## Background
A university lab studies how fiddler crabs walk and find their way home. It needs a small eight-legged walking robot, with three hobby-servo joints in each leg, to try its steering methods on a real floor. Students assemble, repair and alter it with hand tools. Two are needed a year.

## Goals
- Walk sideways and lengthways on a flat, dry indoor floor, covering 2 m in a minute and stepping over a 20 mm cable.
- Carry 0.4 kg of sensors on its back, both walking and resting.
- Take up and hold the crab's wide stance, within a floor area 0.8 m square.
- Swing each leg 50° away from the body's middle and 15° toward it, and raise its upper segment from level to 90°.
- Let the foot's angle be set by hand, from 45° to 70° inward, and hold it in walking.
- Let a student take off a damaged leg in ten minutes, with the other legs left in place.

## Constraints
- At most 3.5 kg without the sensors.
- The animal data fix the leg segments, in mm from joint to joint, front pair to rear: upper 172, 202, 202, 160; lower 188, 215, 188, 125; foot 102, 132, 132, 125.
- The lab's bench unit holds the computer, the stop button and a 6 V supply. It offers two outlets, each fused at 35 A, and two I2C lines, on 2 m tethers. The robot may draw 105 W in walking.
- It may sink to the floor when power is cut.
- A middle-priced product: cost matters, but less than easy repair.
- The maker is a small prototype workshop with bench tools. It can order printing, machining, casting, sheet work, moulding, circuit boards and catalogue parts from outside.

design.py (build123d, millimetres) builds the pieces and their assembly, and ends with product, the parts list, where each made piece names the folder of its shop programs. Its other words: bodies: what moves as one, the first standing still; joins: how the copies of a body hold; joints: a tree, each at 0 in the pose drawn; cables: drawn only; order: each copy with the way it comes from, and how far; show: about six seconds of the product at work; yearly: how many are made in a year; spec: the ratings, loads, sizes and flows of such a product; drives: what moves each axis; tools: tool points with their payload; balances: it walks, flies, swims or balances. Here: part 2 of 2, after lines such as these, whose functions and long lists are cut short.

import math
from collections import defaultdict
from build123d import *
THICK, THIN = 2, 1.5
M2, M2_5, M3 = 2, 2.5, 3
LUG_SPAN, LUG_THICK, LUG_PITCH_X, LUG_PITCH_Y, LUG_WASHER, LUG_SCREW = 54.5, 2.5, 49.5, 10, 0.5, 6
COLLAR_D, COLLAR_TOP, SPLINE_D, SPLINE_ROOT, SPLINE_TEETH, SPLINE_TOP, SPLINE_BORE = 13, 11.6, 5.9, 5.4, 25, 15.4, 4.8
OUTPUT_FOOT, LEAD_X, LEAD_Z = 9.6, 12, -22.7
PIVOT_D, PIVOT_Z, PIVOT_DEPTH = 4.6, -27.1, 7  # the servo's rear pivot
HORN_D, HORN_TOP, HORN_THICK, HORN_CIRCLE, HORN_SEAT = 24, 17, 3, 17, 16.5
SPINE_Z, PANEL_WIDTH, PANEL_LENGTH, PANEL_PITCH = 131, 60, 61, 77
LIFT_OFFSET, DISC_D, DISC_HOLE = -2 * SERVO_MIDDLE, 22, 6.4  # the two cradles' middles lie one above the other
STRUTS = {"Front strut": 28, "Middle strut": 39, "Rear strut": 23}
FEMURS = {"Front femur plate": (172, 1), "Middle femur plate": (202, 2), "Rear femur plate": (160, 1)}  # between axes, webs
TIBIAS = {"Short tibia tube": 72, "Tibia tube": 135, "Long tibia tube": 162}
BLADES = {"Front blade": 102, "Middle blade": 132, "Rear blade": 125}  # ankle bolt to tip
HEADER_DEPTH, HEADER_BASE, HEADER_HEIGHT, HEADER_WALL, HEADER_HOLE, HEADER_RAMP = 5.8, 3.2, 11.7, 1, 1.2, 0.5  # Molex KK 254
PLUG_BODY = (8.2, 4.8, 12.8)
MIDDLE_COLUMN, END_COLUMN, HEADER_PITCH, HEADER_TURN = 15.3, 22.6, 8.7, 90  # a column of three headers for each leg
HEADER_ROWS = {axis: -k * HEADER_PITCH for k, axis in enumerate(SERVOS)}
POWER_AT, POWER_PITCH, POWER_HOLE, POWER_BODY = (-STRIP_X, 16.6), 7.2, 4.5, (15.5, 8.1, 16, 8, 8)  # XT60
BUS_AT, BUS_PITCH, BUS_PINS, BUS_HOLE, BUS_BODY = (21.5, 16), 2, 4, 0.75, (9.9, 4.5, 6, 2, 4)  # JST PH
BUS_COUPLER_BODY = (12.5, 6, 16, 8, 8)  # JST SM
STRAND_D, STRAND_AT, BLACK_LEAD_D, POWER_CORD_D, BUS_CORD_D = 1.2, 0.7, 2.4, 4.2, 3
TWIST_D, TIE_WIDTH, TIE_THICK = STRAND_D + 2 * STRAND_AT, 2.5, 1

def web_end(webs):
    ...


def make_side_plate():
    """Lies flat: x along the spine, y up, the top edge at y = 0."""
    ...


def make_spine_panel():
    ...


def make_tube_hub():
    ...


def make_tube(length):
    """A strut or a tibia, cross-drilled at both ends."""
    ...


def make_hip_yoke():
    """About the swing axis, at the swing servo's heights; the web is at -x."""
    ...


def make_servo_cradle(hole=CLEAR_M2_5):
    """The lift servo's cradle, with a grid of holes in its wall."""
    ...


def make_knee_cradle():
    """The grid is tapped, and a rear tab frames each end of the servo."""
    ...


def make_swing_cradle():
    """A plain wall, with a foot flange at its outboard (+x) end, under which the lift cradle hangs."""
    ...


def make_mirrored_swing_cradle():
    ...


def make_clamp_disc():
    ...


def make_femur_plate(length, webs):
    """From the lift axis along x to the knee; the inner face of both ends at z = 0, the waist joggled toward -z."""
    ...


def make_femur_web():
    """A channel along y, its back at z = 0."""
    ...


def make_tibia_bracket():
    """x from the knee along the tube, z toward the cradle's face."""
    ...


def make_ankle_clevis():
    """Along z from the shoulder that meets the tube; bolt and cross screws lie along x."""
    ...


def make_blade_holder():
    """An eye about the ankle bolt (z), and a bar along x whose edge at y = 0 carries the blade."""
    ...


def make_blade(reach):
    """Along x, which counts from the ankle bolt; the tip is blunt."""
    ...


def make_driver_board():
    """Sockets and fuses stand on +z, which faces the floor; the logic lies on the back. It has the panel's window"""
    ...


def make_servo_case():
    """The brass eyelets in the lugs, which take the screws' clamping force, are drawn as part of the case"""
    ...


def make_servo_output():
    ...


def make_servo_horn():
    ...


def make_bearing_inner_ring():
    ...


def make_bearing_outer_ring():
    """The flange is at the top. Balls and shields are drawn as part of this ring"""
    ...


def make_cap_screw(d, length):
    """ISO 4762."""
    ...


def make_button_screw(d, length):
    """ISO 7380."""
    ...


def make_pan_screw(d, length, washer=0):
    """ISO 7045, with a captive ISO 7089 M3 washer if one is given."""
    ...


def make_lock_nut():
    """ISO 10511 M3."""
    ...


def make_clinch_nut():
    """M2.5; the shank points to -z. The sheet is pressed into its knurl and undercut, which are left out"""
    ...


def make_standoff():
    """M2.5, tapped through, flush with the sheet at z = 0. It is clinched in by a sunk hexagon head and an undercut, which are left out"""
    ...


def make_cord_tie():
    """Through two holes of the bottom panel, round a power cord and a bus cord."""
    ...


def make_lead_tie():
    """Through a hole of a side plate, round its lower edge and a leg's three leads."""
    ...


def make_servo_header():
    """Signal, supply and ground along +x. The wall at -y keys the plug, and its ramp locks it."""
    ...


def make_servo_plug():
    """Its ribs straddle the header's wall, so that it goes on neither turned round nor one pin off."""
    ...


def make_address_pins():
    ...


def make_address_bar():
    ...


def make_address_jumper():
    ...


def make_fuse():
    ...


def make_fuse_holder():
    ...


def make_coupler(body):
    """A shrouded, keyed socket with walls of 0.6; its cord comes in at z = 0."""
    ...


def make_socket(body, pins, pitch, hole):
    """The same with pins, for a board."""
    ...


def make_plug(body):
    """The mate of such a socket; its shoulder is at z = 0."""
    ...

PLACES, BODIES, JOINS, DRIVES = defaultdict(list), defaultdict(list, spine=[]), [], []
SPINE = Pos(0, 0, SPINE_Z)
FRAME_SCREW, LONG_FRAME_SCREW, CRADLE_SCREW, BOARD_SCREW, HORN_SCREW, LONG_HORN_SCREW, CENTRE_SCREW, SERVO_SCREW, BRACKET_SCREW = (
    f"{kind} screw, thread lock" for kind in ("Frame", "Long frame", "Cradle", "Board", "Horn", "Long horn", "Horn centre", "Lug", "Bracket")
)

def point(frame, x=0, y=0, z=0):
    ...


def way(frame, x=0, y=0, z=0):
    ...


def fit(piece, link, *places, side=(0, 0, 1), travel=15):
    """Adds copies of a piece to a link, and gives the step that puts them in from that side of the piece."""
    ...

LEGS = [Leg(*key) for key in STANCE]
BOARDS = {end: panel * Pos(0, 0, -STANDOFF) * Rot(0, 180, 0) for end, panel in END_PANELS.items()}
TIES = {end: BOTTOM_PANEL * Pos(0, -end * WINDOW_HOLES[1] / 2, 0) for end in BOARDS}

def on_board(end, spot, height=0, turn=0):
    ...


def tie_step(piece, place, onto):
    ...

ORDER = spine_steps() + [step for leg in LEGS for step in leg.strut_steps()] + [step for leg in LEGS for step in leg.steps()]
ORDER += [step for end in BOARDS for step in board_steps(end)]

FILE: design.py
ORDER += [tie_step("Lead tie", leg.tie, "Side plate-2" if leg.hand > 0 else "Side plate-1") for leg in LEGS]
ORDER += [tie_step("Cable tie", tie, "Spine panel-4") for tie in TIES.values()]

# ======== Cables. The leads are tied to the side plates and plugged into the boards, whose cords end in couplers for the bench unit's tether
TWIST_STEP = 7
STRANDS = ("black plastic", "red plastic", "yellow plastic")
KNEE_BOWS = {  # where a knee's lead hangs beside its femur: along it, above the line through its axes, toward -y
    "right 1": ((112, -24, 8), (88, -30, 4)), "left 1": ((105, -22, 6), (85, -30, 22)),
    "right 2": ((135, -20, -18), (90, -10, -42), (50, -24, -34)), "left 2": ((172, -40, 22), (158, -80, 34), (116, -88, 34), (60, -55, 24)),
    "right 3": ((184, 27, -34), (152, 14, -37), (130, -14, -30), (96, -22, -18), (55, -28, -12)),
    "left 3": ((200, 24, -44), (176, 12, -44), (150, -4, -32), (115, -8, -30), (75, -10, -38), (35, -20, -42)),
    "right 4": ((95, -18, -28), (62, -10, -58), (25, -4, -64)), "left 4": ((98, -18, 12), (68, -16, 34), (30, -20, 38)),
}
OUTSIDE_THE_FORK = ("left 3", "right 3")
# Points on the spine count outward from its middle, across and along, so that they hold for all four quarters
SLACK = {  # the loop from a hip to its tie
    "middle": {"swing": ((58, 46, 58), (40, 23, 76)), "lift": ((66, 30, 35), (36, 18, 64)), "knee": ((46, 35, 46), (24, 13, 71))},
    "end": {"swing": ((45, 140, 86),), "lift": ((58, 108, 40), (38, 119, 70)), "knee": ((62, 112, 52), (40, 124, 77))},
}
LOOPS = {  # leads that hang in wider loops under the hips
    ("right 1", "knee"): ((118, 118, 32), (85, 126, 37), (41, 126, 72)),
    ("left 1", "knee"): ((128, 128, 36), (92, 141, 20), (52, 135, 24), (32, 123, 69)),
    ("left 4", "knee"): ((104, 62, 44), (70, 70, 31), (45, 124, 54)),
    ("left 1", "swing"): ((60, 139, 56), (70, 156, 40), (50, 160, 40), (37, 132, 77)),
}
IN_THE_TIE = {"swing": (TWIST_D / 2, TWIST_D / 2), "knee": (-TWIST_D / 2, TWIST_D / 2), "lift": (0, TWIST_D + BLACK_LEAD_D / 2)}  # outward, and below the plate's edge
UNDER_THE_BOARD = {  # the bow from the tie to the plug
    "middle": {"swing": (33, 65, 66), "lift": (24, 63, 87), "knee": (21, 58, 88)},
    "end": {"swing": (30, 80, 93), "lift": (28, 78, 91), "knee": (17, 74, 79)},
}
LANDING_Y, COUPLER_Y = 130, 210  # the cords trail from the far end, midway between the rear feet
CORDS = {  # a cord's socket, plug and coupler, its thickness and depth in the tie, its bow from the rear board to the tie, and its lane on the floor
    "Power": (POWER_AT, POWER_BODY, POWER_BODY, POWER_CORD_D, 0, (9, 75, 66), 10),
    "Bus": (BUS_AT, BUS_BODY, BUS_COUPLER_BODY, BUS_CORD_D, POWER_CORD_D, (1, 73, 57), 27),
}
DROPS = {(-1, "Power"): (-10, 14, 66), (-1, "Bus"): (-20, 2, 58), (1, "Power"): (31, -23, 67), (1, "Bus"): (16, 8, 66)}  # on the way down from the ties


def stop(link, frame, at, heading=None):
    return link, Vector(point(frame, *at)), heading and Vector(way(frame, *heading))


def smooth(route):
    """Where a point has no direction, the cable runs on from the point before toward the point after."""
    inner = [(link, at, heading or ((at - before[1]).normalized() + (after[1] - at).normalized()).normalized()) for before, (link, at, heading), after in zip(route, route[1:], route[2:])]
    return [route[0], *inner, route[-1]]


def cable(d, finish, route):
    return {"d": d, "finish": finish, "through": [[link, [round(v, 2) for v in at], [round(v, 3) for v in heading]] for link, at, heading in route]}


def twisted(route):
    """Three strands that turn a quarter from point to point; across a joint they hang free."""
    core = [route[0]]
    for (link, start, leaving), (onto, end, arriving) in zip(route, route[1:]):
        handle = (end - start).length / 3
        span = Bezier(start, start + leaving * handle, end - arriving * handle, end)
        steps = max(1, round(span.length / TWIST_STEP)) if link == onto else 1
        core += [(onto, span @ (k / steps), span % (k / steps)) for k in range(1, steps + 1)]
    strands, last = [[] for _ in STRANDS], core[0][2]
    out = last.cross(Vector(0, 0, 1)).normalized()
    for k, (link, at, heading) in enumerate(core):
        out, last = heading.cross(out - (last + heading) * (out.dot(heading) / (1 + last.dot(heading)))), heading
        lay = math.pi / 2 * STRAND_AT / max((other[1] - at).length for other in core[max(k - 1, 0):k + 2])
        for n, strand in enumerate(strands):
            side = out * math.cos(n * math.tau / 3) + heading.cross(out) * math.sin(n * math.tau / 3)
            strand.append((link, at + side * STRAND_AT, (heading + heading.cross(side) * lay).normalized()))
    return [cable(STRAND_D, finish, strand) for finish, strand in zip(STRANDS, strands)]


def to_board(leg, axis):
    """The end of a lead: a slack loop, the tie under the side plate, and up into its plug."""
    end, (outward, below) = -leg.middle, IN_THE_TIE[axis]
    kind, column, run = ("end", END_COLUMN, end) if leg.pair in (1, 4) else ("middle", MIDDLE_COLUMN, -end)
    plug = on_board(end, (-leg.hand * end * column, HEADER_ROWS[axis]), HEADER_BASE + PLUG_BODY[2])
    *loop, bow = [("spine", Vector(leg.hand * x, end * y, z), None) for x, y, z in (*LOOPS.get((leg.name, axis), SLACK[kind][axis]), UNDER_THE_BOARD[kind][axis])]
    tied = [stop("spine", leg.tie, (leg.hand * outward, run * y, below), (0, run, 0)) for y in (-TIE_WIDTH, TIE_WIDTH)]
    return [*loop, *tied, bow, stop("spine", plug, (0, 0, 0), (0, 0, -1))]


def leads(leg):
    hip, femur, up, outside = leg.hip_link, leg.femur_link, leg.hand, -leg.hand * leg.middle
    grommet, waist = (LEAD_X, 0, LEAD_Z), web_end(leg.webs)
    swing = [stop(hip, leg.swing_servo, grommet, (1, 0, 0)), stop(hip, leg.hip, (-18.5, outside * 7, LEAD_Z), (0, outside, 0))]
    swing += [stop("spine", leg.yoke, (-13, outside * 22, LEAD_Z - 1), (0, outside, -0.3)), stop("spine", leg.yoke, (-28, outside * 32, LEAD_Z - 19))]
    lift = [stop(hip, leg.lift_servo, grommet, (1, 0, 0)), stop(hip, leg.lift_servo, (25, -up * 14, LEAD_Z), (0, -up, 0)), stop(hip, leg.lift_servo, (8, -up * 28, LEAD_Z), (-1, 0, 0))]
    fork = [] if leg.name in OUTSIDE_THE_FORK else [(leg.femur_length - 17, 27, -17), (waist + 11, 12, -10), (waist + 3, -8, -6)]
    knee = [stop(leg.tibia_link, leg.knee_servo, (LEAD_X + out, 0, LEAD_Z), (1, 0, 0)) for out in ((0,) if fork else (0, 4))]
    knee += [stop(femur, leg.femur, (x, up * y, z)) for x, y, z in (*fork, *KNEE_BOWS[leg.name])]
    if leg.pair in (2, 3):
        knee.append(stop(hip, leg.lift_servo, (10, -up * 32, -8), (-1, 0, 0)))
    return [
        *twisted(smooth(swing + to_board(leg, "swing"))),
        cable(BLACK_LEAD_D, "black plastic", smooth(lift + to_board(leg, "lift"))),
        *twisted(smooth(knee + to_board(leg, "knee"))),
    ]


def cord(end, kind):
    """From a board through the tie on the bottom panel, and down to its coupler."""
    spot, body, far, d, depth, (x, y, z), lane = CORDS[kind]
    coupler = Pos(end * lane, COUPLER_Y, far[1] / 2) * Rot(-90, 0, 0)
    ORDER.append(fit(f"{kind} coupler", "spine", coupler))
    route = [stop("spine", on_board(end, spot, body[2] + body[4]), (0, 0, 0), (0, 0, 1)), ("spine", Vector(end * x, end * y, z), None)]
    route += [stop("spine", TIES[end], (0, end * along, depth + d / 2), (0, end, 0)) for along in (-TIE_WIDTH, TIE_WIDTH)]
    route += [("spine", Vector(DROPS[end, kind]), None), ("spine", Vector(end * lane, LANDING_Y, d / 2), Vector(0, 1, 0))]
    return cable(d, "black rubber", smooth([*route, stop("spine", coupler, (0, 0, 0), (0, 0, 1))]))


CABLES = [lead for leg in LEGS for lead in leads(leg)] + [cord(end, kind) for end in BOARDS for kind in CORDS]

# ======== Walking: two legs step while six carry, first sideways as a crab does, then along the spine
STEP_TRAVEL, STEP_HEIGHT, BEAT_SECONDS = 14, 28, 0.16  # the body's way in one step; a step is two beats
DRAWN_IN = {  # the stance for walking and resting: each leg's swing, and its foot's reach from the lift axis
    "right 1": (-28, 135), "right 2": (-8, 168), "right 3": (10, 160), "right 4": (30, 110),
    "left 1": (-28, 145), "left 2": (-8, 182), "left 3": (10, 155), "left 4": (30, 110),
}
TURNS = (("right 1", "left 4"), ("right 2", "left 2"), ("right 4", "left 1"), ("right 3", "left 3"))
COURSE = [Vector(heading) * STEP_TRAVEL for heading, steps in (((0, 0), 4), ((1, 0), 6), ((0, -1), 4)) for _ in range(steps)]
UP, FEEL_AHEAD = Vector(0, 0, STEP_HEIGHT), Vector(100, -160, 220)


def spread_foot(leg):
    return Vector(point(leg.foot, BLADES[leg.blade_piece], 0, THICK / 2))


def walking_foot(leg):
    """The middle of the blade's tip, whose lower edge is then on the floor."""
    swing, reach = DRAWN_IN[leg.name]
    x, y, _ = point(leg.yoke * Rot(0, 0, leg.hand * swing), LIFT_OFFSET + reach)
    return Vector(x, y, 0.4 * THICK)


def foot_at(leg, wanted):
    """The joints' values that bring a foot's tip to that place."""
    tip = Vector(leg.tibia_length, 0) + Vector(BLADES[leg.blade_piece], THICK / 2).rotate(Axis.Z, leg.ankle)
    seen = Vector(point(leg.yoke.inverse(), *wanted))
    goal = Vector(math.hypot(seen.X, seen.Y) - LIFT_OFFSET, wanted.Z - leg.femur.position.Z)
    bend = -math.acos((goal.length**2 - leg.femur_length**2 - tip.length**2) / (2 * leg.femur_length * tip.length))
    angles = {
        "swing": leg.hand * math.atan2(seen.Y, seen.X),
        "lift": math.atan2(goal.Y, goal.X) - math.atan2(tip.length * math.sin(bend), leg.femur_length + tip.length * math.cos(bend)),
        "knee": bend - math.atan2(tip.Y, tip.X),
    }
    return {f"{leg.name} {axis}": round(math.degrees(angle) - getattr(leg, axis), 1) for axis, angle in angles.items()}


def beat(feet, seconds=BEAT_SECONDS):
    return {"move": {joint: value for leg, wanted in feet.items() for joint, value in foot_at(leg, wanted).items()}, "seconds": seconds, "steady": True}


def show():
    """Each foot then lands half of its coming stroke ahead, and the robot comes to rest on eight feet, drawn in."""
    feet = {leg: walking_foot(leg) if leg.raised else spread_foot(leg) for leg in LEGS}
    yield beat({leg: feet[leg] for leg in LEGS if leg.raised}, 2 * BEAT_SECONDS)
    for k, travel in enumerate(COURSE):
        ahead = sum(COURSE[k + 1:k + len(TURNS)], Vector()) / 2
        stepping = [leg for leg in LEGS if leg.name in TURNS[k % len(TURNS)]]
        landed = {leg: walking_foot(leg) + ahead if leg in stepping else feet[leg] - travel for leg in LEGS}
        yield beat({leg: (feet[leg] + landed[leg]) / 2 + UP * (leg in stepping) for leg in LEGS})
        yield beat(feet := landed)
    feeler = next(leg for leg in LEGS if leg.name == "right 1")  # a front leg feels ahead
    for wanted in (feet[feeler] + FEEL_AHEAD, feet[feeler]):
        yield beat({feeler: wanted}, 0.6)


SHOW = list(show())

if __name__ == "__main__":
    def copies(piece, shape):
        return [place * shape for place in PLACES[piece]]

    servo_case, servo_output = make_servo_case(), make_servo_output()
    assembly = Compound(children=[
        *copies("Side plate", make_side_plate()),  # Side plate
        *copies("Spine panel", make_spine_panel()),  # Spine panel
        *copies("Tube hub", make_tube_hub()),  # Tube hub
        *copies("Front strut", make_tube(STRUTS["Front strut"])),  # Front strut
        *copies("Middle strut", make_tube(STRUTS["Middle strut"])),  # Middle strut
        *copies("Rear strut", make_tube(STRUTS["Rear strut"])),  # Rear strut
        *copies("Hip yoke", make_hip_yoke()),  # Hip yoke
        *copies("Swing cradle", make_swing_cradle()),  # Swing cradle
        *copies("Mirrored swing cradle", make_mirrored_swing_cradle()),  # Mirrored swing cradle
        *copies("Servo cradle", make_servo_cradle()),  # Servo cradle
        *copies("Knee cradle", make_knee_cradle()),  # Knee cradle
        *copies("Clamp disc", make_clamp_disc()),  # Clamp disc
        *copies("Front femur plate", make_femur_plate(*FEMURS["Front femur plate"])),  # Front femur plate
        *copies("Middle femur plate", make_femur_plate(*FEMURS["Middle femur plate"])),  # Middle femur plate
        *copies("Rear femur plate", make_femur_plate(*FEMURS["Rear femur plate"])),  # Rear femur plate
        *copies("Femur web", make_femur_web()),  # Femur web
        *copies("Tibia bracket", make_tibia_bracket()),  # Tibia bracket
        *copies("Short tibia tube", make_tube(TIBIAS["Short tibia tube"])),  # Short tibia tube
        *copies("Tibia tube", make_tube(TIBIAS["Tibia tube"])),  # Tibia tube
        *copies("Long tibia tube", make_tube(TIBIAS["Long tibia tube"])),  # Long tibia tube
        *copies("Ankle clevis", make_ankle_clevis()),  # Ankle clevis
        *copies("Blade holder", make_blade_holder()),  # Blade holder
        *copies("Front blade", make_blade(BLADES["Front blade"])),  # Front blade
        *copies("Middle blade", make_blade(BLADES["Middle blade"])),  # Middle blade
        *copies("Rear blade", make_blade(BLADES["Rear blade"])),  # Rear blade
        *copies("Driver board", make_driver_board()),  # Driver board
        *copies("Servo case", servo_case),  # Servo case
        *copies("Servo output", servo_output),  # Servo output
        *copies("Lift servo case", servo_case),  # Lift servo case
        *copies("Lift servo output", servo_output),  # Lift servo output
        *copies("Knee servo case", servo_case),  # Knee servo case
        *copies("Knee servo output", servo_output),  # Knee servo output
        *copies("Servo horn", make_servo_horn()),  # Servo horn
        *copies("Idler bearing inner ring", make_bearing_inner_ring()),  # Idler bearing inner ring
        *copies("Idler bearing outer ring", make_bearing_outer_ring()),  # Idler bearing outer ring
        *copies("Idler screw", make_button_screw(M3, 10)),  # Idler screw
        *copies(CENTRE_SCREW, make_pan_screw(M3, 5)),  # Horn centre screw, thread lock
        *copies(HORN_SCREW, make_cap_screw(M2, 5)),  # Horn screw, thread lock
        *copies(LONG_HORN_SCREW, make_cap_screw(M2, 6)),  # Long horn screw, thread lock
        *copies(SERVO_SCREW, make_pan_screw(M3, LUG_SCREW, LUG_WASHER)),  # Lug screw, thread lock
        *copies("Lock nut", make_lock_nut()),  # Lock nut
        *copies(FRAME_SCREW, make_cap_screw(M2_5, 5)),  # Frame screw, thread lock
        *copies(LONG_FRAME_SCREW, make_cap_screw(M2_5, 6)),  # Long frame screw, thread lock
        *copies(CRADLE_SCREW, make_button_screw(M2_5, 6)),  # Cradle screw, thread lock
        *copies(BRACKET_SCREW, make_pan_screw(M2_5, 5)),  # Bracket screw, thread lock
        *copies("Clinch nut", make_clinch_nut()),  # Clinch nut
        *copies("Ankle bolt", make_cap_screw(M3, 16)),  # Ankle bolt
        *copies("Standoff", make_standoff()),  # Standoff
        *copies(BOARD_SCREW, make_button_screw(M2_5, 6)),  # Board screw, thread lock
        *copies("Cable tie", make_cord_tie()),  # Cable tie
        *copies("Lead tie", make_lead_tie()),  # Lead tie
        *copies("Servo header", make_servo_header()),  # Servo header
        *copies("Servo plug", make_servo_plug()),  # Servo plug
        *copies("Fuse holder", make_fuse_holder()),  # Fuse holder
        *copies("Fuse", make_fuse()),  # Fuse
        *copies("Address header", make_address_pins()),  # Address header
        *copies("Address header bar", make_address_bar()),  # Address header bar
        *copies("Address jumper", make_address_jumper()),  # Address jumper
        *copies("Power socket", make_socket(POWER_BODY, 2, POWER_PITCH, POWER_HOLE)),  # Power socket
        *copies("Power plug", make_plug(POWER_BODY)),  # Power plug
        *copies("Bus socket", make_socket(BUS_BODY, BUS_PINS, BUS_PITCH, BUS_HOLE)),  # Bus socket
        *copies("Bus plug", make_plug(BUS_BODY)),  # Bus plug
        *copies("Power coupler", make_coupler(POWER_BODY)),  # Power coupler
        *copies("Bus coupler", make_coupler(BUS_COUPLER_BODY)),  # Bus coupler
    ])


def made(material, *pieces):
    return {piece: {"folder": piece.lower().replace(" ", "_"), "material": material, "finish": "aluminium"} for piece in pieces}


def thread(d, pitch, start, end, male=False):
    return {"male": male, "d": d, "pitch": pitch, "from": start, "to": end}


def servo_pieces(kind, bought, grams):
    return {
        f"{kind} case": {"bought": bought, "material": "pa6, glass-filled", "finish": "black plastic", "grams": grams, "threads": [thread(M3, 0.5, [0, 0, PIVOT_Z], [0, 0, PIVOT_Z + PIVOT_DEPTH])]},
        f"{kind} output": {"bought": bought, "material": "brass", "finish": "brass", "grams": 1.2, "threads": [thread(M3, 0.5, [0, 0, SPLINE_TOP], [0, 0, SPLINE_TOP - SPLINE_BORE])]},
    }


STRONG_SERVO = "hobby servo standard 65 g, digital, 270 deg, 3.2 N m, with potentiometer and rear pivot", 63.8
TIE = {"bought": "cable tie 2.5 x 100, nylon, 80 N", "material": "pa66", "finish": "black plastic", "grams": 0.3, "flexible": True}
PIN_HEADER = "pin header 1x2, 2.54 mm pitch, straight"
BEARING = {"bought": "flanged ball bearing F693ZZ, 3 x 8 x 4", "material": "bearing steel", "finish": "steel"}

product = {
    "name": "Eight-legged walking robot",
    "yearly": 2,
    "pieces": {
        **made("aluminium 5052-H32", "Side plate", "Spine panel", "Hip yoke", "Swing cradle", "Mirrored swing cradle", "Servo cradle", "Knee cradle", "Clamp disc", *FEMURS, "Femur web", "Tibia bracket"),
        **made("aluminium 7075-T6", "Blade holder", *BLADES),
        **made("aluminium 6061-T6", "Tube hub", *STRUTS, *TIBIAS, "Ankle clevis"),
        "Driver board": {"folder": "driver_board", "material": "FR4", "finish": "black plastic"},  # black solder mask
        **servo_pieces("Servo", "hobby servo standard 60 g, digital, 180 deg, 2 N m, with potentiometer and rear pivot", 58.8),
        **servo_pieces("Lift servo", *STRONG_SERVO),
        **servo_pieces("Knee servo", *STRONG_SERVO),
        "Servo horn": {"bought": "servo horn disc 24 mm, 25 teeth, 2 x M2", "material": "aluminium", "finish": "aluminium", "grams": 3.6,
                       "threads": [thread(M2, 0.4, [0, y, HORN_TOP], [0, y, HORN_TOP - HORN_THICK]) for y in (-HORN_CIRCLE / 2, HORN_CIRCLE / 2)]},
        "Idler bearing inner ring": {**BEARING, "grams": 0.2},
        "Idler bearing outer ring": {**BEARING, "grams": 0.7},
        "Idler screw": {"bought": "ISO7380 M3x10", "finish": "blackened steel"},
        CENTRE_SCREW: {"bought": "ISO7045 M3x5", "finish": "blackened steel"},
        HORN_SCREW: {"bought": "ISO4762 M2x5", "finish": "blackened steel"},
        LONG_HORN_SCREW: {"bought": "ISO4762 M2x6", "finish": "blackened steel"},
        FRAME_SCREW: {"bought": "ISO4762 M2.5x5", "finish": "blackened steel"},
        LONG_FRAME_SCREW: {"bought": "ISO4762 M2.5x6", "finish": "blackened steel"},
        "Ankle bolt": {"bought": "ISO4762 M3x16", "finish": "blackened steel"},
        SERVO_SCREW: {"bought": "pan head screw M3 x 6 with captive washer, yellow zinc", "material": "steel", "finish": "brass", "grams": 0.8,
                      "threads": [thread(M3, 0.5, [0, 0, 0], [0, 0, LUG_WASHER - LUG_SCREW], True)]},
        "Lock nut": {"bought": "ISO10511 M3", "material": "steel", "finish": "brass"},
        CRADLE_SCREW: {"bought": "ISO7380 M2.5x6", "material": "steel", "finish": "brass"},
        BRACKET_SCREW: {"bought": "ISO7045 M2.5x5", "material": "steel", "finish": "brass"},
        "Clinch nut": {"bought": "CLINCH M2.5", "finish": "zinc steel"},
        "Standoff": {"bought": "STANDOFF M2.5x10", "finish": "zinc steel"},
        BOARD_SCREW: {"bought": "ISO7380 M2.5x6", "finish": "zinc steel"},
        "Cable tie": TIE,
        "Lead tie": TIE,
        "Servo header": {"bought": "Molex KK 254 board connector, 3 poles, keyed, friction lock, 4 A", "material": "nylon", "finish": "black plastic", "grams": 0.4},
        "Servo plug": {"bought": "Molex KK 254 cable plug, 3 poles, keyed, friction lock, 4 A", "material": "nylon", "finish": "black plastic", "grams": 0.5},
        "Fuse holder": {"bought": "board holder for a mini blade fuse, Keystone 3568, 20 A", "material": "brass", "finish": "black plastic", "grams": 1.3},
        "Fuse": {"bought": "mini blade fuse, 20 A, 32 V", "material": "nylon", "finish": "yellow plastic", "grams": 0.6},
        "Address header": {"bought": PIN_HEADER, "material": "brass, gold flash", "finish": "gold", "grams": 0.08},
        "Address header bar": {"bought": PIN_HEADER, "material": "pa6 or pbt, glass-filled", "finish": "black plastic", "grams": 0.04},
        "Address jumper": {"bought": "jumper plug, 2 poles, 2.54 mm pitch", "material": "nylon", "finish": "black plastic", "grams": 0.1},
        "Power socket": {"bought": "XT60 board connector, male, 2 poles, 35 A, 60 A peak", "material": "brass", "finish": "black plastic", "grams": 3.4},
        "Power plug": {"bought": "XT60 cable plug, female, 2 poles, 35 A, 60 A peak", "material": "nylon", "finish": "black plastic", "grams": 3.2},
        "Power coupler": {"bought": "XT60 cable plug, male, 2 poles, 35 A, 60 A peak", "material": "nylon", "finish": "black plastic", "grams": 3.4},
        "Bus socket": {"bought": "JST PH board connector, 4 poles, 2 A", "material": "brass", "finish": "white plastic", "grams": 0.3},
        "Bus plug": {"bought": "JST PH cable plug, 4 poles, 2 A", "material": "nylon", "finish": "black plastic", "grams": 0.2},
        "Bus coupler": {"bought": "JST SM cable plug, 4 poles, latching, 3 A", "material": "nylon", "finish": "black plastic", "grams": 0.8},
    },
    "bodies": dict(BODIES),
    "joins": JOINS,
    "joints": [joint for leg in LEGS for joint in leg.joints()],
    "drives": DRIVES,
    "tools": [{"on": "Spine panel-1", "at": point(SPINE, y=PANEL_LENGTH / 2 - 2), "payload_kg": 0.4}],
    "balances": True,  # it walks; without power it sinks onto its hips
    # Rail 6 V, 100 A: the bench unit's supply, through a contactor that its stop button opens. Each board has an output of its own there, with a 35 A fuse
    # ahead of its 2 m tether and its power cord (flat twin, 2 x 4 mm2, XT60). A board takes 6 A in walking, and 34.8 A if all twelve servos stall:
    # 17.4 A in each of two banks, behind a 20 A blade fuse. The controller starts the legs one by one.
    # Rail 3.3 V, 10 mA: each board's own regulator, for its PCA9685. The bus cords bring I2C (100 kHz) and the output enable from the bench unit's controller,
    # isolated there from the servos' return. The front board answers at 0x40, and the rear one, with the jumper, at 0x60.
    # Each servo has its H-bridge and potentiometer inside, and takes supply, ground and pulse by its own lead (3 x 0.34 mm2) from a keyed 4 A header
    # (stall: swing 2.3 A, lift and knee 3.2 A): pairs 1 and 2 from the front board, pairs 3 and 4 from the rear one. No brakes, fans or other sensors.
    # Swing and knee leads are twisted, lift leads black; all are cut to length and get new plugs. Between servo and tie they hang free:
    # where they are drawn fast to a link, they slide and share their slack
    "cables": CABLES,
    "order": ORDER,
    "show": SHOW,
    "spec": {"grams": 2870, "volts": 6, "watts": 105},
}
